**To:** Design
**Subject:** Kick-off, mains-powered airless paint sprayer

Small painting firms and rental shops need a high pressure airless paint sprayer that one person can carry from room to room. It stands on the floor, draws paint from a pail and feeds a hose and spray gun. Hose and gun are already chosen and are not part of this job. We plan 30,000 sprayers a year.

**Spraying**
- The gun needs 200 bar for the heaviest paints. Delivery: at least 1 L/min, at every setting up to 200 bar.
- The user sets the pressure, from 50 bar or less up to that 200 bar. The hose is rated for 230 bar, so no setting may exceed that.
- If the pressure control fails, pressure must stay under 300 bar. Pressure parts must stand 1.5 times 200 bar.
- The hose has a swivel for a 1/4-18 NPSM male thread with a 60 degree seat.

**Paint supply**
- It must fill itself from dry, out of an open pail up to 280 mm high on the same floor.
- Paints are water-borne or oil-based; users clean with water or white spirit.
- One hand must be able to release the pressure, with no more than 50 N.

**Power and surroundings**
- 120 V, 60 Hz, from an earthed socket shared with work lights: 850 W at most.
- Dry sites, 5 to 40 °C; storage at −25 to 55 °C. Metal that can be touched must be earthed.

**Size and mass**
- It must fit a van rack bay 420 mm high, 300 mm wide and 450 mm deep, with everything but hose, gun and mains cord in place.
- 8 kg at most, without hose and gun.

Processes and suppliers are open. Please report any target that you can't meet together with the others.

# The design

**What 200 bar asks of the drive**

I start with power. One litre a minute at 200 bar is 333 W in the paint, and the socket gives 850 W. Motor, gears and seals all take their share, so this will be tight.

A reciprocating piston suits the pressure. I take 10 mm diameter and 10 mm stroke, which is 0.785 ml. At 1,700 strokes a minute and 90% filling that gives 1.2 L/min. I set the top cut-off at 207 bar, where the piston carries 20.7 MPa × 78.5 mm² = 1.63 kN. A 14 mm piston at half the speed would rub more slowly, but it would put 3.2 kN through rod and bushes. I keep the small one.

A universal motor of 750 W turns at 19,700 rpm under load, so I need 11.6:1. One gear step from a 14-tooth, module 1 pinion needs a 162-tooth wheel, 164 mm across. With the walls round it, that fills the 175 mm between the stand's tubes. Two steps, 14:46 and 17:60, give 11.6:1 with a largest wheel of 77.5 mm.

The eccentric is one piece with the crank gear, so no key carries the 8.1 N·m. Windows on one side of that wheel balance the eccentric and big end. The rod runs on a needle bearing. Its fork holds the piston's ball head under a bronze socket, which spreads the load over about 70 mm², or 23 MPa.

The crank shaft runs in oil-filled bronze bushes, 12 mm bore and 25 mm long, one in the gear case and one in the cover. The cover's bush takes 55% of the piston's load, for half of each turn: 446 N mean over 300 mm² at 1.07 m/s is a pv of 1.6 MPa·m/s, against 1.8 allowed. Crossed 2 mm ribs tie the cover's bush bosses to the wall round the gears, so that the shafts stay in line.

**Two metals for one load path**

One casting for gears and pump would save a joint, but die-cast aluminium is too porous to hold 207 bar. The gear case is therefore die cast in A380, and the pump body is forged in 6061-T6 and bolted to it with four M6 screws. The thinnest outer wall under pressure is round the outlet, a 16 mm bore in a boss 26 mm across at the O-ring. Its hoop stress is about 45 MPa at 207 bar. The crossing bores raise that locally, and every stroke loads those ahead of the outlet valve afresh. Their fatigue has to be worked out before release, then a proof test and a pulsation test have to settle it.

**Getting paint in and keeping it out of the gears**

An inlet from below would let gravity close its ball. But the fitting would then end 30 mm above the floor, and the hose needs 49 mm there to turn. The whole machine would have to rise by some 20 mm, with the hose under it. I lay the inlet level, pointing to the rear, and give its 12.7 mm ball a light spring. The outlet has a 6.35 mm ball. Both lift 2 mm.

The suction tube arches over the pail's rim. Its underside is 323 mm up, and the top of its centreline is 0.27 m above the tube's lower end, which costs about 0.04 bar with heavy paint. Air in the dead room spoils the suction, so the piston stops 1 mm above the chamber's floor and the inlet's ball cage carries a ring that fills space. I estimate 2.7 ml of dead room and 0.14 bar of dry suction, still to be tested.

A stationary packing seals the hardened 420 stainless piston. What passes it leaves through a weep hole below a wiper. A bronze sleeve takes the rod's side load, 167 N at most.

**Setting pressure and letting it go**

Paint pushes a 2.5 mm pin against a spring that the knob preloads: 102 N at 207 bar. Four turns of the knob cover 35 to 207 bar. The pin's spring seat works a microswitch. The motor draws about 6.3 A and this small switch is rated for 3 A, so it only gates a 25 A triac, which is cooled by the gear case.

On the other side a spring holds a cone on a 2.3 mm seat with 106 N, so it lifts by itself at 255 bar. A quarter turn of a lever pulls the same cone off by 1.2 mm, which releases the pressure and sends air and paint back to the pail while priming. One valve thus does three jobs. The lever's ramps are 25 degrees or steeper, so that its pin can't hang on them.

**Stand, shell and cooling**

The stand is 25 × 1.5 mm steel tube, bent to a 50 mm radius and welded, with a handle loop over the top. The head bolts to a 2 mm bracket with a round cut-out that is open to the front, so the complete head slides in. The cover is a 3 mm die casting; the motor housing is moulded in flame-retardant ABS, 2.5 mm thick.

The motor's fan would stir warm air round inside the housing. A shroud divides intake slots from exhaust slots, and its duct leads the air through the windings.

**Making 30,000 a year**

This volume pays for dies. Castings get 1.5 degrees of draft and cored holes, with stock left in the bearing seats. Gears and rod are pressed and sintered, which allows one pressing direction and few levels. Fittings and seats are turned; piston, stem and hard seats are ground after hardening. Plastic pieces are moulded. The motor is bought with its pinion cut to suit. Switches, triac, balls, seals, bushes, bearing, springs' wire sizes and screws are standard.

Assembly starts with the welded, painted stand. The pump is built complete with its valves, lever and pressure control. Motor and greased gears go on the gear case, and the pump comes in from below and is bolted. Only then does the socket go on the piston's head, followed by rod and cover. Board, earth, shroud and fan follow. The head is bolted to the stand and wired in the open. The motor housing slides on over the wiring, with no wire fast to it; then come the power switch and tubes.

**The memo's targets, one by one**

The model that follows still has the universal motor; it can't be released until the motor and drive called for below are in it.

- 1 L/min up to 200 bar: **missed**. I estimate that the motor holds its speed, and so 1.2 L/min, only up to about 140 bar; above that it slows. That is 280 W of paint power from 750 W. At the same efficiency, 333 W needs about 890 W, more than the socket allows. So a brushless motor must replace this one: at 850 W, 333/850 = 39% has to reach the paint, against 37% now. Whether it then gives 1 L/min at 200 bar is to be tested; its price, its mass and the room for its drive have to be worked out.
- Setting range: 35 to 207 bar by calculation. The motor runs on after the cut-off. How far that lifts the pressure has to be worked out with the new rotor, and its drive must brake in time to keep the peak under the hose's 230 bar, to be tested.
- Failed control: 255 bar by calculation; to be tested.
- 1.5 times pressure: to be tested.
- Outlet: met, 10.5 mm of 1/4-18 NPSM with the 60 degree seat.
- Filling from dry: to be tested. A 280 mm pail fits under the arch.
- Release force: about 44 N estimated; to be tested.
- Paints and cleaning liquids: seals, plastics and bare aluminium to be soak-tested.
- Supply: **missed** near 200 bar, by calculation. It is 750 W at the motor's rated speed, but a series motor draws more current as it slows: 200 bar asks 200/140 = 1.43 times the torque and so at least √1.43 = 1.2 times the current, or about 900 W. The new motor's drive must hold the input to 850 W, to be tested near 200 bar.
- Temperatures: motor at 40 °C, and storage, to be tested.
- Earthing: the cord's earth core goes to the gear case, and serrated washers bond the stand; continuity to be tested.
- Size: met with the universal motor, 366 mm high, 267 wide and 395 deep in a bay of 420, 300 and 450; to be checked with the new motor and its drive.
- Mass: about 7.1 kg estimated with the universal motor; to be weighed with the new one and its drive.

I accept some weak spots. The strainer ends 32 mm above the floor, so the last paint needs a tipped pail. The seals bear water and white spirit, but not long soaking in ketones or esters. The valve seats are hardened stainless, which will wear sooner than carbide. The bare aluminium of the pump body I don't accept yet: if it corrodes in the soak test, it must be anodised. Cover and pump screws go in from behind, so the motor housing must come off first. The pressure switch's lead carries mains voltage and therefore has a sheath and a strain relief.

design.py (build123d, millimetres) builds the pieces and their assembly, and ends with product, the parts list, where each made piece names the folder of its shop programs. Its other words: bodies: what moves as one, the first standing still; joins: how the copies of a body hold; joints: a tree, each at 0 in the pose drawn; holds_by: the pair that keeps a setting, or hand, or load; stops: copies that meet at the end of a range; loops: pins that close a linkage; couples: gears, screws, belts and cables; followers: pushed along until they touch; springs: their two ends; cables: drawn only; order: each copy with the way it comes from, and how far; show: about six seconds of the product at work; beside: lies by the product; yearly: how many are made in a year; spec: the ratings, loads, sizes and flows of such a product; turn: leaves its place by turning; tolerances: datums, sizes and fits that matter, by piece. Part 1 of 3:

FILE: design.py
"""High pressure airless paint sprayer on a tube stand, 750 W. It gives 1.2 L/min up to about 140 bar; the series motor then slows, and is cut off at 207 bar."""

from functools import cache
from math import acos, atan2, copysign, cos, degrees, dist, hypot, pi, radians, sin, sqrt, tan

from build123d import *


# Stand. y = 0 is the seam between cover and motor housing.
TUBE, BEND_R = 25, 50
TUBE_WALL = 1.5
FRAME_X, REAR_Y = 100, 165
CAP_D, CAP_L = 29, 43
FOOT = (119, -62, CAP_D / 2)
HUMP = (FRAME_X, 48, 52.5)
KNEE = (FRAME_X, 94, 236)
GRIP = (FRAME_X, 36.5, 353)
COPE_D, COPE_EAR, COPE_Z = 27, 5, 48.8
CROSS_Z = 133
CROSS_Y = HUMP[1] + (KNEE[1] - HUMP[1]) * (CROSS_Z - COPE_Z) / (KNEE[2] - COPE_Z)
LEAN = degrees(atan2(KNEE[1] - HUMP[1], KNEE[2] - COPE_Z))
DECK = CROSS_Z + TUBE / 2
BRACKET_W, BRACKET_H, BRACKET_T, BRACKET_FRONT, BRACKET_CUT = 100, 14, 2, -22, 22
MOUNTS, GROMMET_AT, GROMMET_D, GLAND_AT, GLAND_D = [(-38.5, 12), (38.5, 12)], (-10, 34), 15, (-32, 36), 16

# Shell sections: y, then the corners (x, z) at bottom, waist, shoulder and top, the crown, and the bulge of belly and side.
FACE = (-74, (39, 155.5), (62.5, 215), (62, 275), (54, 289), 297.5, 4.5, 1.8)
NOSE = (-70, (42.5, 152), (67, 215), (66.5, 276), (56.5, 293), 302, 4.5, 1.8)
STEP = (-33, (45, 147.5), (71, 212), (70, 277), (58, 296.5), 305, 4.5, 1.8)
BAND = (-21, (51.5, 146.7), (78, 209), (77, 283), (62.5, 304), 313.5, 2, 2.4)
SEAM = (0, (54, 146), (79.5, 208), (78.5, 283), (65, 305), 315, 1.5, 2.5)
CREASE = (41, (52.5, 154), (76.5, 207), (75, 283), (66, 298), 308, 0.5, 1.5)
TAIL = (196, (37, 162.5), (58, 208), (58, 277), (53, 283), 284.5, 0.2, 0.2)
BACK = (199, (35, 165.5), (55, 209), (55, 275.5), (51.5, 280), 281.5, 0.2, 0.2)
COVER_WALL, HOUSING_WALL, DRAFT = 3, 2.5, 1.5
EAR_FRONT, EAR_LOW, EAR_HIGH, EAR_R = -56, 212, 278, 21
NOTCH_W, NOTCH_LOW, NOTCH_DEPTH, KEY_W, KEY_LOW, KEY_TOP = 40, 259.5, 9, 20, 268, 299
TRIANGLE = [(-17, 207), (0, 176), (17, 207)]
LUGS = [(s * 77, z) for s in (-1, 1) for z in (202.5, 288)]
LUG_D, LUG_L, LUG_HOLE = 11, 14, 3.8
LUG_TAIL = [(0, 0, 11.7), (13, 0, 9), (34, 5.5, 2.5)]  # y, how far it leans in, diameter
PANEL = [(53, 231, 266, 8), (191, 229, 261, 1.2)]  # its floor at each end: y, low and high edge, depth
SWITCH_Y, SWITCH_CUT = 22.5, (28, 12)
SWITCH_DEPTH, NICHE_Y, NICHE_Z, NICHE_W = 18, 7, 280.5, 34  # the switch and its terminals hang in a niche of the gear case
ROCKER_R, ROCKER_W, ROCKER_Z, ROCKER_SWING = 11, 9, 1.5, 20  # the rocker lies in its bezel
VENT_W, VENT_PITCH, VENTS = 3.5, 6, 7
INTAKE, EXHAUST = (0, 70, 56), (0, 164, 56)  # x, y and slot length

# Drive: 14:46 and 17:60 give 11.6:1, so 19,700 rpm makes 1,700 strokes a minute
MOTOR_TEETH, WHEEL_TEETH, FAST_MODULE, SHIFT = 14, 46, 1, 0.2
PINION_TEETH, CRANK_TEETH, SLOW_MODULE = 17, 60, 1.25
CRANK, MOTOR = (0, 252), (0, 226)
FAST_GAP, SLOW_GAP = FAST_MODULE * (MOTOR_TEETH + WHEEL_TEETH) / 2, SLOW_MODULE * (PINION_TEETH + CRANK_TEETH) / 2
DROP = (SLOW_GAP**2 - FAST_GAP**2 + dist(CRANK, MOTOR) ** 2) / (2 * dist(CRANK, MOTOR))
CLUSTER = (sqrt(SLOW_GAP**2 - DROP**2), CRANK[1] - DROP)
THROW, ECCENTRIC_D, RACE_D, NEEDLE_D, ROD_W, ROD_L = 5, 30, 35, 42, 12, 49
CRANK_SHAFT, CLUSTER_SHAFT = (12, 75), (8, 45)
LARGE_BUSH, SMALL_BUSH = (12, 17, 25, 22, 2.5), (8, 12, 12, 16, 2)  # bore, outside, length, flange and its thickness. Mean pv at 207 bar: 1.6 and 1.3 MPa m/s, of 1.8
CRANK_W, WHEEL_W, THRUST_D, THRUST_T, END_PLAY = 8, 8, 44, 4, 0.5
WINDOW_R, SPOKE_W, SPOKE_ANGLE = 32.5, 4, 35
SOCKET_D, SOCKET_RIM, SOCKET_TOP, SOCKET_HOLE = 12, 4.5, 9.5, 4  # heights over the centre of the piston's head
RUN, PRESS, GRIND = 0.04, 0.03, 0.1
BUSH_PLAY = RUN + PRESS  # a bush closes by as much as it is pressed

# Gear case: a die casting is too porous for 207 bar, so it is bolted to a forged pump body
PLATE_Y, PLATE_T, JOINT_Y = 17, 4, -50
MOTOR_Y = PLATE_Y + PLATE_T
CRANK_SEATS, CLUSTER_SEATS = (-33.25, -1.75), (-16.75, 7.75)  # y of the bush seats' faces in cover and case
SHAFTS = [(CRANK, LARGE_BUSH, CRANK_SEATS), (CLUSTER, SMALL_BUSH, CLUSTER_SEATS)]
TUB = [((-34.5, 193), 10), (CLUSTER, 29), (CRANK, 43)]
TUB_WALL, POST_D, POST_FLOOR, SPIGOT_D = 2.6, 14, 5, 22
CASE_SCREWS = [(-48, 250), (48, 250), (-46, 184), (46, 184)]
DOWELS = [(-47, 213), (37, 282)]
RIB_T, RIB_Y = 2, JOINT_Y - 1  # the cover's ribs end just under the tub's rim
FELT = (37, 25, 5)  # it shuts the hole in the tub's floor, and is picked out to put a socket on the plunger seat
MOTOR_SCREWS = [(28 * cos(radians(a)), 28 * sin(radians(a))) for a in (30, 150, 240, 300)]
PUMP_SCREWS = [(s * 27, z) for s in (-1, 1) for z in (160, 173)]
GUSSET = [(32, 170), (44, 177), (44, 184), (32, 184)]  # it hangs each of the pump's pads on the post beside it
GUSSET_CORES, GUSSET_CORE_D, GUSSET_CORE_L = [(s * 35, 179) for s in (-1, 1)], 5.5, 25
FOOT_W, FOOT_H = 13, 14
BOARD_Y, BOARD_Z, BOARD_SIZE = 34, 278, (108, 38, 1.6)
BOARD_HOLES, FUSE_AT = [(-49, -7), (49, -7)], (-24.75, -12)
BOARD_SCREWS = [(x, BOARD_Z + z) for x, z in BOARD_HOLES]
TERMINALS = {name: [(u + k * pitch, v) for k in range(poles)] for name, u, v, poles, pitch in (("mains", -36, 12, 2, 7.92), ("motor", -5.5, 12, 2, 7.92), ("triac", 18, 12, 3, 7.62), ("pressure", 32, -13, 2, 7.92))}
TRIAC, TRIAC_PITCH, TRIAC_T, TRIAC_TABS = (48.5, 217), 30, 2, [(-6, 0), (6, 0), (0, 6)]  # an RD91 case; the gear case takes its 6 W, through heat paste
TRIAC_SCREWS = [(TRIAC[0], TRIAC[1] + side * TRIAC_PITCH / 2) for side in (-1, 1)]
EARTH, EARTH_Y = (-48, 232), MOTOR_Y + 7
MOTOR_L, MOTOR_SHAFT, SHROUD_T, SHROUD_SCREWS = 110, 8, 2.5, [(-33, 0), (33, 0)]
STACK_D, STACK_FLATS, DUCT_L = 78, 62, 44
FAN_D, FAN_H, FAN_T, FAN_VANES, FAN_EYE, FAN_GAP = 66, 10, 2, 9, 52, 7
FAN_Z = -MOTOR_L - FAN_GAP - FAN_H

# Pump body. Ports are measured from PUMP, where their axes meet.
PUMP = (0, -20, 110)
BLOCK_D, COLLAR_D, COLLAR_Z, FORGE_DRAFT = 38, 41, 26, 3
TOP, FRONT, REAR, LEFT, RIGHT, DRAIN = 70, 42, 53, 21, 40, 24
OUTLET_BOSS, INLET_BOSS, DRAIN_BOSS, DRAIN_X = 24.5, 29, 14, 25
WING_X, WING_LOW, WING_TOP, WING_T, WING_PAD, WING_STEP = 35, 42, 69.5, 16, 7, 20
KEY_ANGLE, KEY_R, KEY_SLOT, KEY_L = 145, 18, 4, 8
PISTON_D, PISTON_L, HEAD_D, HEAD_FLAT, NECK_D = 10, 88.5, 14, 6.5, 9  # it comes down to 1 over the chamber's floor, just above the valves
PACKING_D, PACKING_H, PACKING_Z, CHAMBER_D, CHAMBER_Z = 18, 6, 20, 10.5, 5
SLEEVE_D, SLEEVE_L, GREASE_D, SEAT_HEX_H, WIPER_H, SEAL_ROOM = 14, 30, 11.5, 8, 4, 0.5
WEEP_D, WEEP_Z = 3, 32.5  # paint that passes the packing runs out at the back, under the wiper
PASSAGE_D, GALLERY_D, GALLERY_X, RISER_D, DRAIN_D = 6, 4, 6.4, 3, 3.5
INLET_NOSE, OUTLET_NOSE, RELIEF_NOSE, CONTROL_NOSE = 28, 13.5, 16.5, 10.5
INLET_BORE, OUTLET_BORE, RELIEF_BORE, DRAIN_BORE = 18, 16, 14, 9
INLET_RING, OUTLET_RING, RELIEF_RING, STEM_RING = 7.7, 11.7, 10.5, 8.3  # middles of the O-ring grooves
CORD, GROOVE_W, GROOVE_DEPTH, LEAD_IN = 1.8, 2.5, 1.45, 30
DRAIN_MOUTH = DRAIN_BORE + 0.8  # it leads in the barb's O-ring
NOSE_POCKET = (8, 1.15)  # for a 5 x 1.5 O-ring in a nose that seats metal to metal
SEAT_THREAD, INLET_THREAD, OUTLET_THREAD, RELIEF_THREAD = (20, 1), (20, 1), (18, 1), (16, 1)  # fine, so that the seals pass clear of the crests
CONTROL_THREAD, DRAIN_THREAD, NUT_THREAD, KNOB_THREAD = (12, 1), (8, 1), (12, 1), (32, 1.5)
NPSM = (13.3, 25.4 / 18)  # 1/4-18 NPSM male, ASME B1.20.1: major 13.13 to 13.36, pitch diameter 12.36 to 12.45

# Check valves: ball, lift, seat (outside, bore, mouth, length), cage (outside, length, post), spring (outside, wire)
INLET_BALL, INLET_LIFT, INLET_SEAT, INLET_CAGE, INLET_SPRING = 12.7, 2, (14, 8, 10.4, 5), (16, 19, 3.5), (8, 0.5)
OUTLET_BALL, OUTLET_LIFT, OUTLET_SEAT, OUTLET_CAGE, OUTLET_SPRING = 6.35, 2, (12, 4, 5.2, 5), (9, 15, 3), (5, 0.3)
CAGE_BASE, CAGE_FIN, CAGE_GAP, CAGE_RING = 2.5, 1.8, 0.6, (9.5, 11.5)
SEAT_GROOVE = (6, 10, 1.15)  # for a 6 x 1.5 O-ring in the back of the outlet seat

ORIFICE_D, ORIFICE_L, RELIEF_L, STEM_D, STEM_BORE, STEM_L = 2.3, 4, 37.5, 5, 7, 42
RELIEF_FLANGE = (11.4, 2.5)
PRIME_LIFT, OVER_LIFT = 1.2, 0.8
COLLAR_AT, RELIEF_SPRING, NUT_L, CROSS_HOLE = 14, (10, 1.7, 12), 7, 6.5
CAM_H, CAM_RING, PIN_D, PIN_X = 16.5, (7, 12), 3, 60
CAM_D, CAM_FLANGE = 39, 5
HUB_D, HUB_X, HUB_L, BLADE_R, BLADE_T, BLADE_W = 36, 47, 19, 42, 7, 23

# Pressure control
CONTROL_D, CONTROL_FLATS, CONTROL_HEAD, CONTROL_FLOOR, CONTROL_L, CONTROL_BORE = 33, 30, 11, 23, 44.5, 22
SENSOR_D, SENSOR_L, SENSOR_HEAD, SENSOR_TRAVEL, PLATE_H, CONTROL_SPRING = 2.5, 25, (4.8, 1.5), 1.4, 2, (13, 1.7)
CIRCLIP_D, CIRCLIP_Z, PILOT_D = 23, CONTROL_FLOOR + PLATE_H + SENSOR_TRAVEL, 9.2
TRIM_THREAD, TRIM_L, TRIM_BOSS = (16, 1), 5, (21, 26.5)
SWITCH_FLAT, SWITCH_Z = 3, 19
SWITCH_HOLES = [(x, SWITCH_Z - 1.75) for x in (-3.25, 3.25)]
KNOB_D, KNOB_L, KNOB_X, KNOB_FLUTES = 39, 22.5, 35, 10
KNOB_TRAVEL, STOP_D, STOP_Z, STOP_WAYS = 6, 3, 4, [(-1, 0, 0), (0, 1, 0)]  # the stop screws are set flush, and their tips run clear in the control body's neck
INSERT_D, INSERT_L = 4, 3  # heat-set brass inserts carry them, and end just outside the knob's thread
KNOB_DEPTH = CONTROL_NOSE + CONTROL_L - KNOB_X
KNOB_THREAD_L = KNOB_DEPTH - 1.5 * KNOB_THREAD[1]
RING_D, RING_L, RING_Z = 36.5, 13.5, 10.6
BEAD_D, BEAD_Z, NECK, TICKS, TICK_W = 31.6, 11.8, 28, 12, 0.5

# Tubes
SUCTION, RETURN, TUBE_GAP, HOSE_R = (16, 12), (9, 6), 16.5, 41
RISE_Y, FALL_Y, ARCH_Z, SUCTION_END, RETURN_END = 213.5, 296.5, 331.5, 63, 96
CLIP_H, CLIP_WALL, CLIP_LEVELS, CLIP_MOUTHS = 12, 1.8, (150, 276.5), (14.4, 8.1)
STRAINER_D, STRAINER_H, BASKET_D, BASKET_H = 31, 7.5, 28, 23


def at_y(y, spot=(0, 0)):
    """The upright plane at depth y, seen from the front, with its origin at spot (x, z)."""
    return Plane((spot[0], y, spot[1]), (1, 0, 0), (0, -1, 0))


def slope(angle):
    return tan(radians(angle))


def turn(*outline, at=Plane.XY, mode=Mode.ADD):
    """Revolves an outline of (diameter, z) corners, closed along the axis."""
    corners = [(0, outline[0][1]), *outline, (0, outline[-1][1])]
    with BuildSketch(Plane.XZ) as half:
        Polygon(*dict.fromkeys((d / 2, z) for d, z in corners), align=None)
    add(at.location * Solid.revolve(half.sketch.face(), 360, Axis.Z), mode=mode)


def bore(start, *steps, at=Plane.XY):
    """A stepped hole from z = start; each step is (diameter, z of its end)."""
    starts = [start, *(z for _, z in steps)]
    turn(*[p for (d, end), z in zip(steps, starts) for p in ((d, z), (d, end))], at=at, mode=Mode.SUBTRACT)


def boss(spots, tip, root, d, mode=Mode.ADD):
    """Drafted bosses or core pins along y, d across at the tip."""
    for spot in spots:
        turn((d, -tip), (d + 2 * slope(DRAFT) * abs(root - tip), -root), at=at_y(0, spot), mode=mode)


def threaded(thread, start, end, shoulder=None):
    """Corners of an outside thread from its chamfered start to its end, and of the relief before a shoulder."""
    d, root = thread[0], thread[0] - 1.4 * thread[1]
    ramp = 0.7 * thread[1] * (1 if end > start else -1)
    relief = [(root, end + ramp), (root, shoulder)] if shoulder is not None else []
    return [(root, start), (d, start + ramp), (d, end), *relief]


def grooved(bore_d, z):
    """Corners of an O-ring groove at z in a spigot that enters bore_d."""
    land, floor = bore_d - 0.1, bore_d - 2 * GROOVE_DEPTH
    return [(land, z - GROOVE_W / 2), (floor, z - GROOVE_W / 2), (floor, z + GROOVE_W / 2), (land, z + GROOVE_W / 2)]


def lead_in(mouth, d, z, at=Plane.XY):
    """The cone that leads a seal from a wider bore, whose floor is at z, into the bore d."""
    turn((mouth, z), (d, z - (mouth - d) / 2 / slope(LEAD_IN)), at=at, mode=Mode.SUBTRACT)


def barbed(hose, start, length):
    """Corners of a tail with three barbs for a hose of that bore."""
    pitch = length / 4
    return [(hose + 0.2, start), *[p for k in (1, 2, 3) for p in ((hose + 0.2, start + k * pitch), (hose + 1, start + k * pitch + 0.5))], (hose - 0.8, start + length)]


def hexagon(flats, start, end):
    """Corners of a chamfered hexagon's envelope; flats() then gives it its sides."""
    return [(flats - 0.4, start), (flats * 1.2, start + flats / 15), (flats * 1.2, end - flats / 15), (flats - 0.4, end)]


def flats(across):
    with BuildSketch() as bar:
        RegularPolygon(across / 2, 6, major_radius=False)
    extrude(bar.sketch, 100, both=True, mode=Mode.INTERSECT)


def belt(circles, grow=0):
    """The face that a belt round these (centre, radius) circles encloses; they go anticlockwise."""
    pairs = list(zip(circles, circles[1:] + circles[:1]))
    sides = [degrees(atan2(b[1] - a[1], b[0] - a[0]) - acos((r - s) / dist(a, b))) for (a, r), (b, s) in pairs]
    with BuildSketch() as face:
        with BuildLine():
            arcs = [CenterArc(c, r + grow, sides[k - 1], (sides[k] - sides[k - 1]) % 360) for k, (c, r) in enumerate(circles)]
            for a, b in zip(arcs, arcs[1:] + arcs[:1]):
                Line(a @ 1, b @ 0)
        make_face()
    return face.sketch.face()


def tube(points, radius, outside, inside):
    with BuildPart() as part:
        with BuildLine() as path:
            FilletPolyline(*points, radius=radius)
        with BuildSketch(Plane(points[0], z_dir=Vector(points[1]) - Vector(points[0]))):
            Circle(outside / 2)
            Circle(inside / 2, mode=Mode.SUBTRACT)
        sweep(path=path.wire())
    return part.part


def both_sides(*points):
    return [(-x, y, z) for x, y, z in points] + list(points[::-1])


# ---- Stand

BASE_PATH = both_sides(FOOT, HUMP, (FRAME_X, REAR_Y, TUBE / 2))
LOOP_PATH = both_sides((FRAME_X, HUMP[1] + COPE_EAR * sin(radians(LEAN)), COPE_Z + COPE_EAR * cos(radians(LEAN))), KNEE, GRIP)


def make_base_tube():
    return tube(BASE_PATH, BEND_R, TUBE, TUBE - 2 * TUBE_WALL)


def make_handle_loop():
    with BuildPart() as part:
        add(tube(LOOP_PATH, BEND_R, TUBE, TUBE - 2 * TUBE_WALL))
        with BuildSketch(at_y(HUMP[1])):
            with Locations((-FRAME_X, COPE_Z), (FRAME_X, COPE_Z)):
                Circle(COPE_D / 2)
        extrude(amount=TUBE, both=True, mode=Mode.SUBTRACT)
    return part.part


def make_cross_tube():
    with BuildPart() as part:
        with BuildSketch(Plane.YZ):
            Circle(TUBE / 2)
            Circle(TUBE / 2 - TUBE_WALL, mode=Mode.SUBTRACT)
        extrude(amount=FRAME_X - COPE_EAR, both=True)
        with Locations((-FRAME_X, 0), (FRAME_X, 0)):
            Hole(TUBE / 2)
    return part.part


BRACKET_END = CROSS_Y - sqrt((TUBE / 2) ** 2 - (TUBE / 2 - 2 * BRACKET_T) ** 2)


def make_bracket():
    with BuildPart() as part:
        with BuildSketch(at_y(BRACKET_FRONT)) as section:
            Rectangle(BRACKET_W, BRACKET_H, align=(Align.CENTER, Align.MAX))
            with Locations((0, -BRACKET_T)):
                Rectangle(BRACKET_W - 2 * BRACKET_T, BRACKET_H, align=(Align.CENTER, Align.MAX), mode=Mode.SUBTRACT)
            fillet(section.vertices().group_by(Axis.Y)[-2], BRACKET_T)
            fillet(section.vertices().group_by(Axis.Y)[-1], 2 * BRACKET_T)
        extrude(amount=BRACKET_FRONT - BRACKET_END)
        with Locations((0, CROSS_Y, CROSS_Z - DECK)):
            Cylinder(TUBE / 2, BRACKET_W, rotation=(0, 90, 0), mode=Mode.SUBTRACT)
        with Locations(PUMP[:2]):
            Hole(BRACKET_CUT)
        with Locations(*MOUNTS):
            Hole(7 / 2)
        with Locations(GROMMET_AT):
            Hole(GROMMET_D / 2)
        with Locations(GLAND_AT):
            Hole(GLAND_D / 2 + 0.1)
    return part.part


def make_foot_cap():
    wall = (CAP_D - TUBE) / 2
    with BuildPart() as part:
        Sphere(CAP_D / 2, arc_size2=0, align=None)
        Cylinder(CAP_D / 2, CAP_L, align=(Align.CENTER, Align.CENTER, Align.MIN))
        Sphere(CAP_D / 2 - wall - 1, arc_size2=0, align=None, mode=Mode.SUBTRACT)
        bore(0, (TUBE - 0.8, CAP_L))
    return part.part


# ---- Cover and motor housing


def section(row, wall=0, shift=0):
    """One shell section, drawn in by wall and moved back by shift."""
    y, bottom, waist, shoulder, top, crown, belly, side = row
    with BuildSketch() as face:
        with BuildLine():
            SagittaArc(waist, bottom, belly)
            SagittaArc(shoulder, waist, side)
            SagittaArc(top, shoulder, side / 2)
            mirror(about=Plane.YZ)
            ThreePointArc((-top[0], top[1]), (0, crown), top)
            Line((-bottom[0], bottom[1]), bottom)
        make_face()
        if wall:
            offset(amount=-wall, kind=Kind.INTERSECTION)
    return at_y(y + shift) * face.face()


def skin(*faces):
    return Solid.make_loft([face.outer_wire() for face in faces], ruled=True)


def onward(a, b, y):
    """The section at y of the surface that runs straight through rows a and b."""
    f = (y - a[0]) / (b[0] - a[0])
    return tuple(tuple(Vector(p) + (Vector(q) - Vector(p)) * f)[:2] if isinstance(p, tuple) else p + (q - p) * f for p, q in zip(a, b))


def ear(x, inset):
    with BuildSketch(Plane.YZ.offset(x)) as face:
        Polygon((EAR_FRONT + inset, EAR_LOW + inset / 2 + 2), (BAND[0] + 2, EAR_LOW + inset / 2), (BAND[0] + 2, EAR_HIGH - inset / 2), (EAR_FRONT + inset, EAR_HIGH - inset / 2 - 5), align=None)
        fillet(face.vertices().group_by(Axis.X)[0], EAR_R - inset / 2)
    return face.sketch.face()


def notch(y, inset):
    w, low = NOTCH_W / 2 - inset, NOTCH_LOW + inset
    with BuildSketch(at_y(y)) as face:
        Polygon((-w, SEAM[5]), (-w, low + w / 2), (-w / 2, low), (w / 2, low), (w, low + w / 2), (w, SEAM[5]), align=None)
    return face.sketch.face()


def slab(y, width, low, high, corner=0):
    with BuildSketch(at_y(y, (0, (low + high) / 2))) as face:
        RectangleRounded(width, high - low, corner) if corner else Rectangle(width, high - low)
    return face.sketch.face()

@cache
def cover_form(wall):
    """The outside of the cover, or with a wall the room inside it."""
    front, lag = FACE[0] + wall, wall / 2
    with BuildPart() as band:
        add(skin(section(onward(SEAM, BAND, EAR_FRONT - 5), wall), section(onward(BAND, SEAM, wall), wall)))
        with BuildPart(mode=Mode.INTERSECT):
            add(skin(slab(BAND[0] + lag, 200, 100, 350), slab(10, 200, 100, 350)))
            for side in (-1, 1):
                add(skin(ear(side * 64, 1.6 * wall - 6), ear(side * 84, 1.6 * wall + 11)))
    with BuildPart() as form:
        add(skin(section(FACE, wall, wall), section(NOSE, wall, lag), section(STEP, wall, lag), section(BAND, wall + 0.4, lag)))
        add(band.part)
        add(skin(notch(FACE[0] - 1, -wall - 0.5), notch(front + NOTCH_DEPTH, 4 - wall)), mode=Mode.SUBTRACT)
        add(skin(slab(FACE[0], NOTCH_W - 6 + 2 * wall, KEY_TOP - 1 - wall, SEAM[5]), slab(front + 23, KEY_W + 2 + 2 * wall, KEY_TOP + 2 - wall, SEAM[5])), mode=Mode.SUBTRACT)
        add(skin(slab(front + 1.5, KEY_W - 2 * wall, KEY_LOW + wall, KEY_TOP - 1 - 1.5 * wall, 2), slab(front + NOTCH_DEPTH + 1, KEY_W + 2 - 2 * wall, KEY_LOW - 1 + wall, KEY_TOP - 0.2 - 1.5 * wall, 2)))
    return form.part


def tub_wall(tip, root):
    """The drafted wall round the gears, from its rim at y = tip."""
    half, grow = TUB_WALL / 2, slope(DRAFT) * abs(root - tip)
    with BuildPart() as wall:
        add(skin(at_y(tip) * belt(TUB, half), at_y(root) * belt(TUB, half + grow)))
        add(skin(at_y(tip) * belt(TUB, -half), at_y(root) * belt(TUB, -half - grow)), mode=Mode.SUBTRACT)
    return wall.part


def ribs(root):
    """Two crosses tie the bush bosses to each other and to the tub's wall, so that the shafts stay in line under load."""
    with BuildPart() as grid:
        with BuildSketch(at_y(RIB_Y)):
            with Locations(CRANK):
                Rectangle(200, RIB_T)
                Rectangle(RIB_T, 200)
            with Locations((CRANK[0], CLUSTER[1])):
                Rectangle(100, RIB_T, align=(Align.MIN, Align.CENTER))
            with Locations((CLUSTER[0], CRANK[1])):
                Rectangle(RIB_T, 100, align=(Align.CENTER, Align.MAX))
            add(belt(TUB), mode=Mode.INTERSECT)
        extrude(amount=RIB_Y - root, taper=-DRAFT)
    return grid.part


def cylinder_gap():
    """The mouth in the cover's floor for the pump's cylinder."""
    with BuildPart() as gap:
        with BuildSketch(Plane.XY.offset(DECK - 2)):
            add(belt([(PUMP[:2], BLOCK_D / 2 + 1.5), ((0, 10), BLOCK_D / 2 + 3.5)]))
        extrude(amount=12)
    return gap.part


@cache
def cover_casting():
    floor = FACE[0] + COVER_WALL
    with BuildPart() as inner:
        add(tub_wall(JOINT_Y, floor - 1))
        add(ribs(floor - 1))
        boss(CASE_SCREWS + DOWELS, JOINT_Y, floor - 1, 9.5)
        for spot, bush, seats in SHAFTS:
            boss([spot], seats[0], floor - 1, bush[0] + 11)
        boss(LUGS, 0, STEP[0] - 15, LUG_D + 5)
        boss([CRANK], floor - 1, CRANK_SEATS[0], LARGE_BUSH[1] - 2.7, Mode.SUBTRACT)
        boss([CLUSTER], floor - 1, CLUSTER_SEATS[0], SMALL_BUSH[1] - 3.8, Mode.SUBTRACT)
        boss(CASE_SCREWS + DOWELS, floor + 2, JOINT_Y, 3, Mode.SUBTRACT)
    with BuildPart() as room:
        add(cover_form(COVER_WALL))
        add(inner.part, mode=Mode.SUBTRACT)
    with BuildPart() as part:
        add(cover_form(0))
        boss(LUGS, -LUG_L, 0, LUG_D)
        add(room.part, mode=Mode.SUBTRACT)
        add(cylinder_gap(), mode=Mode.SUBTRACT)
        boss(LUGS, -LUG_L, STEP[0] - 15, LUG_D - 0.8, Mode.SUBTRACT)
        boss(LUGS, -LUG_L, 0, 5.2, Mode.SUBTRACT)
        with BuildSketch(at_y(FACE[0])) as mark:
            Polygon(*TRIANGLE, align=None)
            fillet(mark.vertices(), 2)
        extrude(amount=-1.2, taper=8, mode=Mode.SUBTRACT)
    return part.part


def make_cover():
    with BuildPart() as part:
        add(cover_casting())
        for spot, (_, outside, length, *_), seats in SHAFTS:
            bore(0, (outside, length), at=at_y(seats[0], spot))
        for spot in CASE_SCREWS:
            bore(0, (5, 11), (4.2, 14), at=at_y(JOINT_Y, spot))
        for spot in DOWELS:
            bore(0, (4.98, 7.5), (4.8, 10), at=at_y(JOINT_Y, spot))
    return part.part


def side_x(y):
    """Half the width of the motor housing behind its crease."""
    return onward(CREASE, TAIL, y)[2][0]


def panel(side, wall):
    """The recess in a side of the motor housing. Inside, it runs on to the back wall."""
    def edge(rise):
        flare = 1.15 * rise + 0.4 * wall
        front, back = [[(side * (side_x(y + way * wall / 2) - depth - wall + rise), y + way * (wall + rise / 20), z) for z in (low - flare, high + flare)] for (y, low, high, depth), way in zip(PANEL, (-1, 3))]
        face = Face(Wire.make_polygon(front + back[::-1]))
        return face.fillet_2d(2 + flare / 4, face.vertices().sort_by(Axis.Y)[:2 if wall else 4])

    return skin(edge(0), edge(12))


@cache
def housing_form(wall):
    """The outside of the motor housing, or with a wall the room inside it."""
    with BuildPart() as form:
        add(skin(section(onward(CREASE, SEAM, -wall), wall), section(CREASE, wall), section(TAIL, wall, -wall / 2), section(BACK, wall, -wall)))
        for side in (-1, 1):
            add(panel(side, wall), mode=Mode.SUBTRACT)
    return form.part


ROOF = Plane((0, SWITCH_Y, onward(SEAM, CREASE, SWITCH_Y)[5] + 0.2), (1, 0, 0), (0, SEAM[5] - CREASE[5], CREASE[0]))


def foot_gap():
    """The mouth in the motor housing's floor for the gear case's feet and the two cables; it is open to the front."""
    with BuildPart() as gap:
        with BuildSketch(Plane.XY.offset(DECK - 2)):
            Polygon((-50, -2), (50, -2), (48, GLAND_AT[1] + 6), (-48, GLAND_AT[1] + 6), align=None)
        extrude(amount=14)
    return gap.part


@cache
def housing_room():
    with BuildPart() as room:
        add(housing_form(HOUSING_WALL))
        for spot in LUGS:
            turn((LUG_D - 1.6, 0), (LUG_D, -80), at=at_y(0, spot), mode=Mode.SUBTRACT)
    return room.part


def make_motor_housing():
    with BuildPart() as part:
        add(housing_form(0))
        for x, z in LUGS:
            add(skin(*[at_y(y, (x - copysign(inward, x), z)) * Face(Wire.make_circle(d / 2)) for y, inward, d in LUG_TAIL]))
        with BuildSketch(ROOF):
            RectangleRounded(SWITCH_CUT[0] + 9, SWITCH_CUT[1] + 9, 4)
        extrude(amount=-1.5, dir=(0, 0, 1))
        add(housing_room(), mode=Mode.SUBTRACT)
        add(foot_gap(), mode=Mode.SUBTRACT)
        for spot in LUGS:
            turn((LUG_HOLE + 0.15, 0), (LUG_HOLE - 0.15, -14), (1.5, -18.5), at=at_y(0, spot), mode=Mode.SUBTRACT)
        with BuildSketch(Plane.XY.offset(ROOF.origin.Z)):
            with Locations((0, SWITCH_Y)):
                Rectangle(*SWITCH_CUT)
        extrude(amount=7, both=True, mode=Mode.SUBTRACT)
        with BuildSketch(Plane.XY.offset(DECK)):
            for x, y, length in (INTAKE, EXHAUST):
                with Locations((x, y)), GridLocations(0, VENT_PITCH, 1, VENTS):
                    SlotOverall(length, VENT_W)
        extrude(amount=22, mode=Mode.SUBTRACT)
    return part.part


def stack(y, grow):
    """The outline of the motor's iron at y."""
    with BuildSketch(at_y(y)) as face:
        Circle(STACK_D / 2 + grow)
        Rectangle(2 * STACK_D, STACK_FLATS + 2 * grow, mode=Mode.INTERSECT)
    return face.sketch.face()


def make_fan_shroud():
    """Its plate parts the cool side of the housing from the warm one. Its duct fits over the motor's iron, so the fan draws through the windings."""
    with BuildPart() as part:
        add(Pos(0, -MOTOR_Y - MOTOR_L, -MOTOR[1]) * housing_form(HOUSING_WALL + 0.6))
        add(skin(slab(0, 200, -100, 100), slab(SHROUD_T, 200, -100, 100)), mode=Mode.INTERSECT)
        add(skin(stack(0, 3), stack(-DUCT_L, 2.5)) - skin(stack(0, 0.5), stack(-DUCT_L, 1)))
        boss([(0, 0)], FAN_GAP - 1, 0, FAN_EYE + 4.5)
        turn((FAN_EYE, -FAN_GAP), (FAN_EYE + 0.5, 0), at=at_y(0), mode=Mode.SUBTRACT)
        for spot in SHROUD_SCREWS:
            bore(0, (4.5, -SHROUD_T), at=at_y(0, spot))
    return part.part


def make_fan():
    """A radial fan on the flat of the motor's shaft, whose end lies at z = 0."""
    with BuildPart() as part:
        turn((FAN_D, -FAN_T), (FAN_D, 0), (MOTOR_SHAFT + 5, 0), (MOTOR_SHAFT + 4.6, FAN_H))
        with BuildSketch():
            with PolarLocations(FAN_D / 2 - 9.5, FAN_VANES):
                Rectangle(18, 1.6)
        extrude(amount=FAN_H, taper=1)
        with BuildSketch():
            Circle(MOTOR_SHAFT / 2 + 0.03)
            with Locations((MOTOR_SHAFT - 0.97, 0)):
                Rectangle(MOTOR_SHAFT, MOTOR_SHAFT, mode=Mode.SUBTRACT)
        extrude(amount=FAN_H, taper=-0.6, mode=Mode.SUBTRACT)
        Hole(4.3 / 2)
    return part.part


# ---- Gear case and drive


def floor_hole():
    """The core of the hole by which the pump enters the tub from below."""
    return Solid.make_cone(FELT[0] / 2 + 0.9, FELT[0] / 2 - 0.4, PUMP[2] + TOP + 7 - DECK, Plane((*PUMP[:2], DECK)))


def niche(wall=0):
    """The room for the power switch, or with a wall its outside."""
    return skin(*[slab(y, NICHE_W + 2 * (wall + grow), NICHE_Z - wall - grow, SEAM[5] + grow, 3 + wall + grow) for y, grow in ((NICHE_Y - wall, 0), (MOTOR_Y + 1, 0.8))])


@cache
def case_casting():
    plate = [((-40, DECK + 6), 6), ((40, DECK + 6), 6), ((49, 200), 13), ((49, 255), 13), ((36, 283), 13), (CRANK, 46.5), ((-36, 283), 13), ((-49, 255), 13), ((-49, 200), 13)]
    pad = PUMP[1] + WING_PAD
    with BuildPart() as part:
        add(skin(at_y(PLATE_Y) * belt(plate), at_y(MOTOR_Y) * belt(plate, -0.1)))
        add(tub_wall(JOINT_Y, PLATE_Y))
        for spot, bush, seats in SHAFTS:
            boss([spot], seats[1], PLATE_Y, bush[0] + 11)
        fillet(part.faces().filter_by(Plane.XZ).group_by(Axis.Y)[-2].sort_by(SortBy.AREA)[-1].edges(), 1.5)
        add(floor_hole(), mode=Mode.SUBTRACT)
        add(niche(TUB_WALL) & Solid.make_cylinder(TUB[-1][1], PLATE_Y, at_y(PLATE_Y, CRANK)))
        add(niche(), mode=Mode.SUBTRACT)
        boss(CASE_SCREWS + DOWELS, JOINT_Y, PLATE_Y, POST_D)
        for side in (-1, 1):
            add(Pos(side * PUMP_SCREWS[-1][0], 0) * skin(slab(pad, 13, PUMP_SCREWS[0][1] - 6.5, 183, 3), slab(PLATE_Y, 14.6, PUMP_SCREWS[0][1] - 7.3, 183.8, 3.8)))
        with BuildSketch(at_y(pad)):
            Polygon(*GUSSET, align=None)
            mirror(about=Plane.YZ)
        extrude(amount=pad - PLATE_Y, taper=-DRAFT)
        for x, y in MOUNTS:
            add(Pos(x, 0) * skin(slab(y - FOOT_W / 2, FOOT_W - 1, DECK, DECK + FOOT_H), slab(PLATE_Y, FOOT_W, DECK, DECK + FOOT_H + 0.6)))
            turn((4.7, DECK), (4, DECK + FOOT_H + 1), at=Plane((x, y, 0)), mode=Mode.SUBTRACT)
        boss(BOARD_SCREWS, BOARD_Y, MOTOR_Y, 7)
        boss([EARTH], EARTH_Y, MOTOR_Y, 9)
        boss(TRIAC_SCREWS, PLATE_Y - 9, PLATE_Y, 9)
        boss(CASE_SCREWS + DOWELS, JOINT_Y + POST_FLOOR, MOTOR_Y, 9.2, Mode.SUBTRACT)
        boss(CASE_SCREWS, JOINT_Y, JOINT_Y + POST_FLOOR, 5.5, Mode.SUBTRACT)
        boss(PUMP_SCREWS, pad, MOTOR_Y, 6.4, Mode.SUBTRACT)
        boss(GUSSET_CORES, MOTOR_Y - GUSSET_CORE_L, MOTOR_Y, GUSSET_CORE_D, Mode.SUBTRACT)
        boss([(MOTOR[0] + x, MOTOR[1] + z) for x, z in MOTOR_SCREWS], PLATE_Y, MOTOR_Y, 5.5, Mode.SUBTRACT)
        boss([CRANK], CRANK_SEATS[1], MOTOR_Y, LARGE_BUSH[1] - 1.8, Mode.SUBTRACT)
        boss([CLUSTER], CLUSTER_SEATS[1], MOTOR_Y, SMALL_BUSH[1] - 1.2, Mode.SUBTRACT)
        boss([MOTOR], PLATE_Y, MOTOR_Y, SPIGOT_D - 0.8, Mode.SUBTRACT)
    return part.part


def make_gear_case():
    with BuildPart() as part:
        add(case_casting())
        for spot, d in ((CRANK, LARGE_BUSH[1]), (CLUSTER, SMALL_BUSH[1]), (MOTOR, SPIGOT_D)):
            bore(0, (d, -40), at=at_y(CRANK_SEATS[1], spot))
        for spot in DOWELS:
            bore(0, (5.03, -POST_FLOOR), at=at_y(JOINT_Y, spot))
        for x, y in MOUNTS:
            bore(DECK, (6, DECK + FOOT_H + 1), at=Plane((x, y, 0)))
        for spot in BOARD_SCREWS:
            bore(0, (3, 8), (2.5, 10), at=at_y(BOARD_Y, spot))
        for y, spot in ((EARTH_Y, EARTH), *[(MOTOR_Y, spot) for spot in TRIAC_SCREWS]):
            bore(0, (4, 7.5), (3.3, 9.5), at=at_y(y, spot))
    return part.part


def teeth(module, count, shift=0):
    """Involute spur teeth, 20 degrees, with a tooth on the x axis."""
    pitch = module * count / 2
    base, tip, root = pitch * cos(radians(20)), pitch + module * (1 + shift), pitch - module * (1.25 - shift)
    involute = lambda r: tan(acos(min(base / r, 1))) - acos(min(base / r, 1))
    half = lambda r: (pi / 2 + 2 * shift * slope(20) - 0.07) / count + involute(pitch) - involute(r)
    low = max(base, root + module / 3)
    with BuildSketch() as wheel:
        with BuildLine():
            for k in range(count):
                at = lambda r, side, turned=0: (r * cos(2 * pi * (k + turned) / count + side * half(r)), r * sin(2 * pi * (k + turned) / count + side * half(r)))
                for side in (-1, 1):
                    ThreePointArc(at(low, side), at((2 * low + tip) / 3, side), at(tip, side))
                Line(at(tip, -1), at(tip, 1))
                ThreePointArc(at(low, 1), at(root, 0, 0.5), at(low, -1, 1))
        make_face()
    return wheel.face()


CRANK_Y = CRANK_SEATS[1] - LARGE_BUSH[4] - END_PLAY
CLUSTER_Y = CLUSTER_SEATS[1] - SMALL_BUSH[4] - END_PLAY
CRANK_L = CRANK_Y - (CRANK_SEATS[0] + LARGE_BUSH[4] + END_PLAY + THRUST_T)
CLUSTER_L = CLUSTER_Y - (CLUSTER_SEATS[0] + SMALL_BUSH[4] + END_PLAY)


def make_crank_gear(stock=0):
    """The wheel has windows on the eccentric's side only; its solid half balances eccentric, bearing and big end."""
    with BuildPart() as part:
        extrude(teeth(SLOW_MODULE, CRANK_TEETH), CRANK_W, (0, 0, 1))
        with BuildSketch() as windows:
            Circle(WINDOW_R)
            Rectangle(2 * WINDOW_R, WINDOW_R, align=(Align.CENTER, Align.MAX), mode=Mode.INTERSECT)
            with Locations((0, -THROW)):
                Circle(RACE_D / 2, mode=Mode.SUBTRACT)
            for side in (-1, 1):
                Rectangle(SPOKE_W, 3 * WINDOW_R, side * SPOKE_ANGLE, mode=Mode.SUBTRACT)
            fillet(windows.vertices(), 2)
        extrude(amount=CRANK_W, mode=Mode.SUBTRACT)
        with Locations((0, -THROW)):
            Cylinder((ECCENTRIC_D + PRESS) / 2 + stock, CRANK_L, align=(Align.CENTER, Align.CENTER, Align.MIN))
        Hole((CRANK_SHAFT[0] - PRESS) / 2 - stock)
        with Locations((0, -13)):
            Hole(7 / 2)
    return part.part


def make_cluster_gear(stock=0):
    with BuildPart() as part:
        extrude(teeth(FAST_MODULE, WHEEL_TEETH, -SHIFT), WHEEL_W, (0, 0, 1))
        extrude(teeth(SLOW_MODULE, PINION_TEETH), CLUSTER_L, (0, 0, 1))
        Hole((CLUSTER_SHAFT[0] - PRESS) / 2 - stock)
    return part.part


def make_connecting_rod(stock=0):
    with BuildPart() as part:
        with BuildSketch() as outline:
            add(belt([((0, 0), 6), ((0, -ROD_L), 11.5)]))
            Circle(NEEDLE_D / 2 + 4)
            fillet([v for v in outline.vertices() if abs(hypot(v.X, v.Y) - NEEDLE_D / 2 - 4) < 0.01 and v.Y < -5], 10)
            Circle((NEEDLE_D - PRESS) / 2 - stock, mode=Mode.SUBTRACT)
            with Locations((0, -ROD_L)):
                Circle((HEAD_D + RUN) / 2 - stock, mode=Mode.SUBTRACT)
                Polygon((-4.9, 0), (-5.9, -8), (-12, -8), (-12, -12), (12, -12), (12, -8), (5.9, -8), (4.9, 0), align=None, mode=Mode.SUBTRACT)
                RectangleRounded(SOCKET_D + 0.2, SOCKET_TOP + RUN, 0.5, align=(Align.CENTER, Align.MIN), mode=Mode.SUBTRACT)
        extrude(amount=ROD_W / 2, both=True)
    return part.part


def make_ball_socket():
    """It caps the piston's head and lies under the flat roof of the rod's fork: 23 MPa at 207 bar. The fork's lips only lift the piston."""
    with BuildPart() as part:
        turn((SOCKET_D, SOCKET_RIM), (SOCKET_D, SOCKET_TOP - 0.5), (SOCKET_D - 1, SOCKET_TOP))
        Sphere((HEAD_D + RUN) / 2, mode=Mode.SUBTRACT)
        Hole(SOCKET_HOLE / 2)  # packed with grease
    return part.part


def flanged_bush(shaft, outside, length, flange, thick):
    """As sized by the mandrel that presses it in."""
    with BuildPart() as part:
        turn((outside - 1, thick - length), (outside + PRESS, thick - length + 1), (outside + PRESS, 0), (flange, 0), (flange, thick))
        turn((shaft + RUN, thick - length), (shaft + RUN, thick - 0.4), (shaft + 0.8, thick), mode=Mode.SUBTRACT)
    return part.part


# ---- Pump

UP = Plane.XY
AHEAD = Plane((0, 0, 0), (1, 0, 0), (0, -1, 0))
BEHIND = Plane((0, 0, 0), (1, 0, 0), (0, 1, 0))
RIGHTWARD = Plane((0, 0, 0), (0, 1, 0), (1, 0, 0))
LEFTWARD = Plane((0, 0, 0), (0, 0, 1), (-1, 0, 0))
DRAINWARD = BEHIND.shift_origin((DRAIN_X, 0, 0))


@cache
def pump_forging(stock=0):
    """The pump body without its ports; stock lengthens each arm."""
    with BuildPart() as part:
        turn((BLOCK_D, -LEFT - stock), (BLOCK_D, RIGHT + stock), at=RIGHTWARD)
        turn((BLOCK_D - 0.4, 0), (BLOCK_D - 0.4, COLLAR_Z - 4), (COLLAR_D, COLLAR_Z - 2), (COLLAR_D, COLLAR_Z + 2), (BLOCK_D, COLLAR_Z + 4), (BLOCK_D, TOP + stock))
        for port, d, face in ((AHEAD, OUTLET_BOSS, FRONT), (BEHIND, INLET_BOSS, REAR), (DRAINWARD, DRAIN_BOSS, DRAIN)):
            turn((d + 2 * slope(FORGE_DRAFT) * face, 0), (d - 2 * slope(FORGE_DRAFT) * stock, face + stock), at=port)
        with BuildSketch(at_y(0, (0, (WING_LOW + WING_TOP) / 2))):
            RectangleRounded(2 * WING_X, WING_TOP - WING_LOW, 4)
        extrude(amount=WING_T / 2, both=True, taper=FORGE_DRAFT)
    return part.part


def tapped(thread, face, engaged):
    """The steps of a port's thread, and of the drilled run-out beyond it."""
    d, pitch = thread
    return (d, face - engaged - 1.5 * pitch), (d - pitch, face - engaged - 3 * pitch - 0.2)


CAGE_FLOOR, OUTLET_FLOOR = INLET_NOSE - INLET_CAGE[1], OUTLET_NOSE - 1

PORTS = {  # axis, face, then each step's diameter and floor
    "cylinder": (UP, TOP, tapped(SEAT_THREAD, TOP, 10)[0], (SEAT_THREAD[0] - SEAT_THREAD[1], WEEP_Z - 2.5), (PACKING_D, PACKING_Z), (CHAMBER_D, CHAMBER_Z), (PASSAGE_D, 0)),
    "inlet": (BEHIND, REAR, *tapped(INLET_THREAD, REAR, 10.5), (INLET_BORE, INLET_NOSE - 0.3), (INLET_CAGE[0], CAGE_FLOOR), (CAGE_RING[0], CAGE_FLOOR - 1.5), (PASSAGE_D, -1)),
    "outlet": (AHEAD, FRONT, *tapped(OUTLET_THREAD, FRONT, 9.5), (OUTLET_BORE, OUTLET_FLOOR), (OUTLET_SEAT[1], 0)),
    "relief": (RIGHTWARD, RIGHT, *tapped(RELIEF_THREAD, RIGHT, 8), (RELIEF_BORE, RELIEF_NOSE), (GALLERY_D, GALLERY_X - RISER_D / 2)),
    "control": (LEFTWARD, LEFT, tapped(CONTROL_THREAD, LEFT, 7)[0], (11, CONTROL_NOSE), (GALLERY_D, GALLERY_X - RISER_D / 2)),
    "drain": (DRAINWARD, DRAIN, (DRAIN_BORE, DRAIN - 2), *tapped(DRAIN_THREAD, DRAIN, 7.5)),
}
SEALED = ("cylinder", "inlet", "outlet", "relief")
RISERS = [(-GALLERY_X, 0), (GALLERY_X, 0)]
DRAIN_HOLE = (DRAIN_X - 1.5, 0)


def make_pump_body():
    with BuildPart() as part:
        add(pump_forging())
        for port, face, *steps in PORTS.values():
            bore(face, *steps, at=port)
        for port, _, _, (mouth, z), (d, _), *_ in map(PORTS.get, SEALED):
            lead_in(mouth, d, z, port)
        lead_in(DRAIN_MOUTH, DRAIN_BORE, DRAIN, DRAINWARD)
        bore(0, (WEEP_D, -BLOCK_D), at=at_y(0, (0, WEEP_Z)))
        for spot in RISERS:  # they join the outlet to the prime valve and to the pressure control
            bore(OUTLET_NOSE, (RISER_D, 1), at=at_y(0, spot))
        bore(-DRAIN, (DRAIN_D, -6), at=at_y(0, DRAIN_HOLE))
        with Locations(*[(side * (WING_STEP + 10), WING_PAD + 2, TOP - 15) for side in (-1, 1)]):
            Box(20, 4, 40, mode=Mode.SUBTRACT)
        for x, z in PUMP_SCREWS:
            bore(-WING_T, (6, WING_T), at=at_y(0, (x, z - PUMP[2])))
        with BuildSketch(RIGHTWARD.offset(RIGHT)):
            with PolarLocations(KEY_R + 2, 1, KEY_ANGLE):
                SlotCenterToCenter(4, KEY_SLOT)
        extrude(amount=-KEY_L, mode=Mode.SUBTRACT)
    return part.part


def make_piston(stock=0):
    """Its origin is the centre of the ball head."""
    foot = HEAD_FLAT - PISTON_L
    with BuildPart() as part:
        turn((PISTON_D - 1.6, foot), (PISTON_D, foot + 2), (PISTON_D, -10.5), (NECK_D, -9.5), (NECK_D, 0))
        Sphere(HEAD_D / 2 + stock)
        split(bisect_by=Plane.XY.offset(HEAD_FLAT), keep=Keep.BOTTOM)
    return part.part


SEAT_Z = PACKING_Z + PACKING_H + SEAL_ROOM
SEAT_SHANK, SEAT_WEEP, WIPER_Z = TOP - SEAT_Z, WEEP_Z - SEAT_Z, TOP + SEAT_HEX_H - SLEEVE_L - SEAL_ROOM - WIPER_H
WEEP_GROOVE = (PACKING_D - 2, SEAT_WEEP - 2, SEAT_WEEP + 2)


def make_plunger_seat():
    top = SEAT_SHANK + SEAT_HEX_H
    with BuildPart() as part:
        turn((PACKING_D - 1.1, 0), (PACKING_D - 0.1, 0.5), (PACKING_D - 0.1, SEAT_SHANK - 10), *threaded(SEAT_THREAD, SEAT_SHANK - 10, SEAT_SHANK - 2.5, SEAT_SHANK)[1:], *hexagon(22, SEAT_SHANK, top))
        flats(22)
        add(Pos(0, 0, WEEP_GROOVE[1]) * ring(PACKING_D, WEEP_GROOVE[0], WEEP_GROOVE[2] - WEEP_GROOVE[1]), mode=Mode.SUBTRACT)
        bore(top, (SLEEVE_D, WIPER_Z - SEAT_Z), (PISTON_D + 0.2, 0))
        with Locations(Plane.YZ), Locations((0, SEAT_WEEP)):
            Cylinder(WEEP_D / 2, 20, mode=Mode.SUBTRACT)
    return part.part


def make_guide_sleeve():
    outside, inside = SLEEVE_D + PRESS, PISTON_D + BUSH_PLAY
    with BuildPart() as part:
        turn((outside - 1, 0), (outside, 1), (outside, SLEEVE_L))
        turn((inside, 0), (inside, SLEEVE_L - 0.5), (inside + 1, SLEEVE_L), mode=Mode.SUBTRACT)
        bore(SLEEVE_L / 2 - 1, (GREASE_D, SLEEVE_L / 2 + 1))  # packed with grease
    return part.part


def valve_seat(outside, inside, mouth, length):
    """A hard ring with a 90 degree cone in its face at z = 0."""
    with BuildPart() as part:
        turn((outside - 0.6, -length), (outside, -length + 0.3), (outside, -0.3), (outside - 0.6, 0))
        turn((inside, -length), (inside, (inside - mouth) / 2), (mouth, 0), mode=Mode.SUBTRACT)
    return part.part


def seated(ball, seat):
    """The height of a ball's centre over the face of its seat."""
    return ball / sqrt(2) - seat[2] / 2


def ball_cage(ball, lift, seat, cage):
    """Three fingers guide the ball, the arms seat its spring, and the post limits its lift. z = 0 is the seat's face."""
    outside, length, post = cage
    with BuildPart() as part:
        with BuildSketch(Plane.XY.offset(length)):
            with PolarLocations(outside / 2, 3):
                Rectangle(outside, CAGE_FIN)
            Circle(outside / 2 + 0.045, mode=Mode.INTERSECT)
        extrude(amount=length - CAGE_GAP, dir=(0, 0, -1), taper=0.6)
        turn((ball + 0.5, 0), (ball + 0.15, length - CAGE_BASE), mode=Mode.SUBTRACT)
        turn((post - 0.3, seated(ball, seat) + ball / 2 + lift), (post, length))
    return part.part


def make_inlet_seat():
    return valve_seat(INLET_SEAT[0] + PRESS, *INLET_SEAT[1:])


def make_outlet_seat():
    """It lies loose in the fitting's nose, which clamps it metal to metal on the floor of the port."""
    inside, outside, depth = SEAT_GROOVE
    with BuildPart() as part:
        add(valve_seat(*OUTLET_SEAT))
        add(Pos(0, 0, -OUTLET_SEAT[3]) * ring(outside, inside, depth), mode=Mode.SUBTRACT)
    return part.part


def make_inlet_cage():
    """Its ring fills the dead room round the spring, so that the dry pump draws paint."""
    (outside, length, _), (inside, low) = INLET_CAGE, CAGE_RING
    with BuildPart() as part:
        turn((outside - 0.4, low), (outside - 0.2, length))
        turn((inside + 0.2, low), (inside, length), mode=Mode.SUBTRACT)
        add(ball_cage(INLET_BALL, INLET_LIFT, INLET_SEAT, INLET_CAGE))
    return part.part


def make_outlet_cage():
    return ball_cage(OUTLET_BALL, OUTLET_LIFT, OUTLET_SEAT, OUTLET_CAGE)


INLET_SHANK, INLET_HEX, INLET_TAIL = REAR - INLET_NOSE, 7, 20


def make_inlet_fitting():
    tail = INLET_SHANK + INLET_HEX
    with BuildPart() as part:
        turn((INLET_BORE - 1.1, 0), (INLET_BORE - 0.1, 1), *grooved(INLET_BORE, INLET_RING), (INLET_BORE - 0.1, INLET_SHANK - 10.5),
             *threaded(INLET_THREAD, INLET_SHANK - 10.5, INLET_SHANK - 2.5, INLET_SHANK)[1:], *hexagon(22, INLET_SHANK, tail), *barbed(SUCTION[1], tail, INLET_TAIL))
        flats(22)
        bore(0, (INLET_SEAT[0], INLET_SEAT[3]), (INLET_SEAT[1], tail + INLET_TAIL))
    return part.part


OUTLET_SHANK, OUTLET_HEX, OUTLET_TAIL = FRONT - OUTLET_NOSE + 0.5, 7, 13
OUTLET_FACE = OUTLET_FLOOR + OUTLET_SEAT[3] - OUTLET_NOSE


def make_outlet_fitting():
    tail = OUTLET_SHANK + OUTLET_HEX
    end, floor = tail + OUTLET_TAIL, OUTLET_FACE + OUTLET_CAGE[1]
    with BuildPart() as part:
        turn((13.6, 0), (14.2, 0.3), (14.2, 8), (OUTLET_BORE - 0.1, 9.5), *grooved(OUTLET_BORE, OUTLET_RING), (OUTLET_BORE - 0.1, OUTLET_SHANK - 10),
             *threaded(OUTLET_THREAD, OUTLET_SHANK - 10, OUTLET_SHANK - 2.5, OUTLET_SHANK)[1:], *hexagon(18, OUTLET_SHANK, tail), *threaded(NPSM, end, tail + 2.5, tail)[::-1])
        flats(18)
        bore(0, (OUTLET_SEAT[0] + 0.1, OUTLET_FACE), (OUTLET_CAGE[0], floor), (7, floor + 2), (5, end))
        turn((5, end - 2 / slope(30)), (9, end), mode=Mode.SUBTRACT)  # the 60 degree seat for a 1/4-18 NPSM hose swivel
        with Locations(Plane.YZ), Locations((0, CROSS_HOLE)):
            Cylinder(RISER_D / 2, 20, mode=Mode.SUBTRACT)
    return part.part


def make_return_barb():
    with BuildPart() as part:
        turn(*threaded(DRAIN_THREAD, -7.5, -2.6, 0), *hexagon(12, 0, 5), *barbed(RETURN[1], 5, 16))
        flats(12)
        Hole(DRAIN_D / 2)
    return part.part


# ---- Prime and relief valve: 106 N on a 2.3 mm seat opens at 255 bar, as set by the spring nut

RELIEF_SHANK, SPRING_FLOOR = RIGHT - RELIEF_NOSE + 0.5, 15.2
STEM_Z = ORIFICE_L - (ORIFICE_D - 1) / 2 / slope(30) + PRIME_LIFT
STEM_PIN = PIN_X - RELIEF_NOSE - STEM_Z


def make_relief_seat(stock=0):
    """Hard and ground, and loose for renewal: the relief body clamps it on the floor of the port."""
    (d, flange), top = RELIEF_FLANGE, ORIFICE_L + stock
    with BuildPart() as part:
        turn((d - 0.6, 0), (d, 0.3), (d, flange), (STEM_BORE - 0.1, flange), (STEM_BORE - 0.1, top - 0.3), (STEM_BORE - 0.7, top))
        bore(0, NOSE_POCKET, (ORIFICE_D, top))
    return part.part


def make_relief_body():
    d, nose = RELIEF_FLANGE
    with BuildPart() as part:
        turn((d - 0.6, nose), (d, nose + 0.3), (d, 7.2), (RELIEF_BORE - 0.1, 8.5), *grooved(RELIEF_BORE, RELIEF_RING), (RELIEF_BORE - 0.1, RELIEF_SHANK - 8.8),
             (RELIEF_THREAD[0], RELIEF_SHANK - 7.8), *threaded(RELIEF_THREAD, RELIEF_SHANK - 8.5, RELIEF_SHANK - 2, RELIEF_SHANK)[2:], *hexagon(16, RELIEF_SHANK, RELIEF_L))
        flats(16)
        bore(RELIEF_L, (NUT_THREAD[0], RELIEF_L - NUT_L - 2), (11, SPRING_FLOOR), (STEM_BORE, 0))
        lead_in(STEM_BORE + 0.9, STEM_BORE, SPRING_FLOOR)
        with Locations(Plane.YZ), Locations((0, CROSS_HOLE)):
            Cylinder(2.5 / 2, 20, mode=Mode.SUBTRACT)
    return part.part
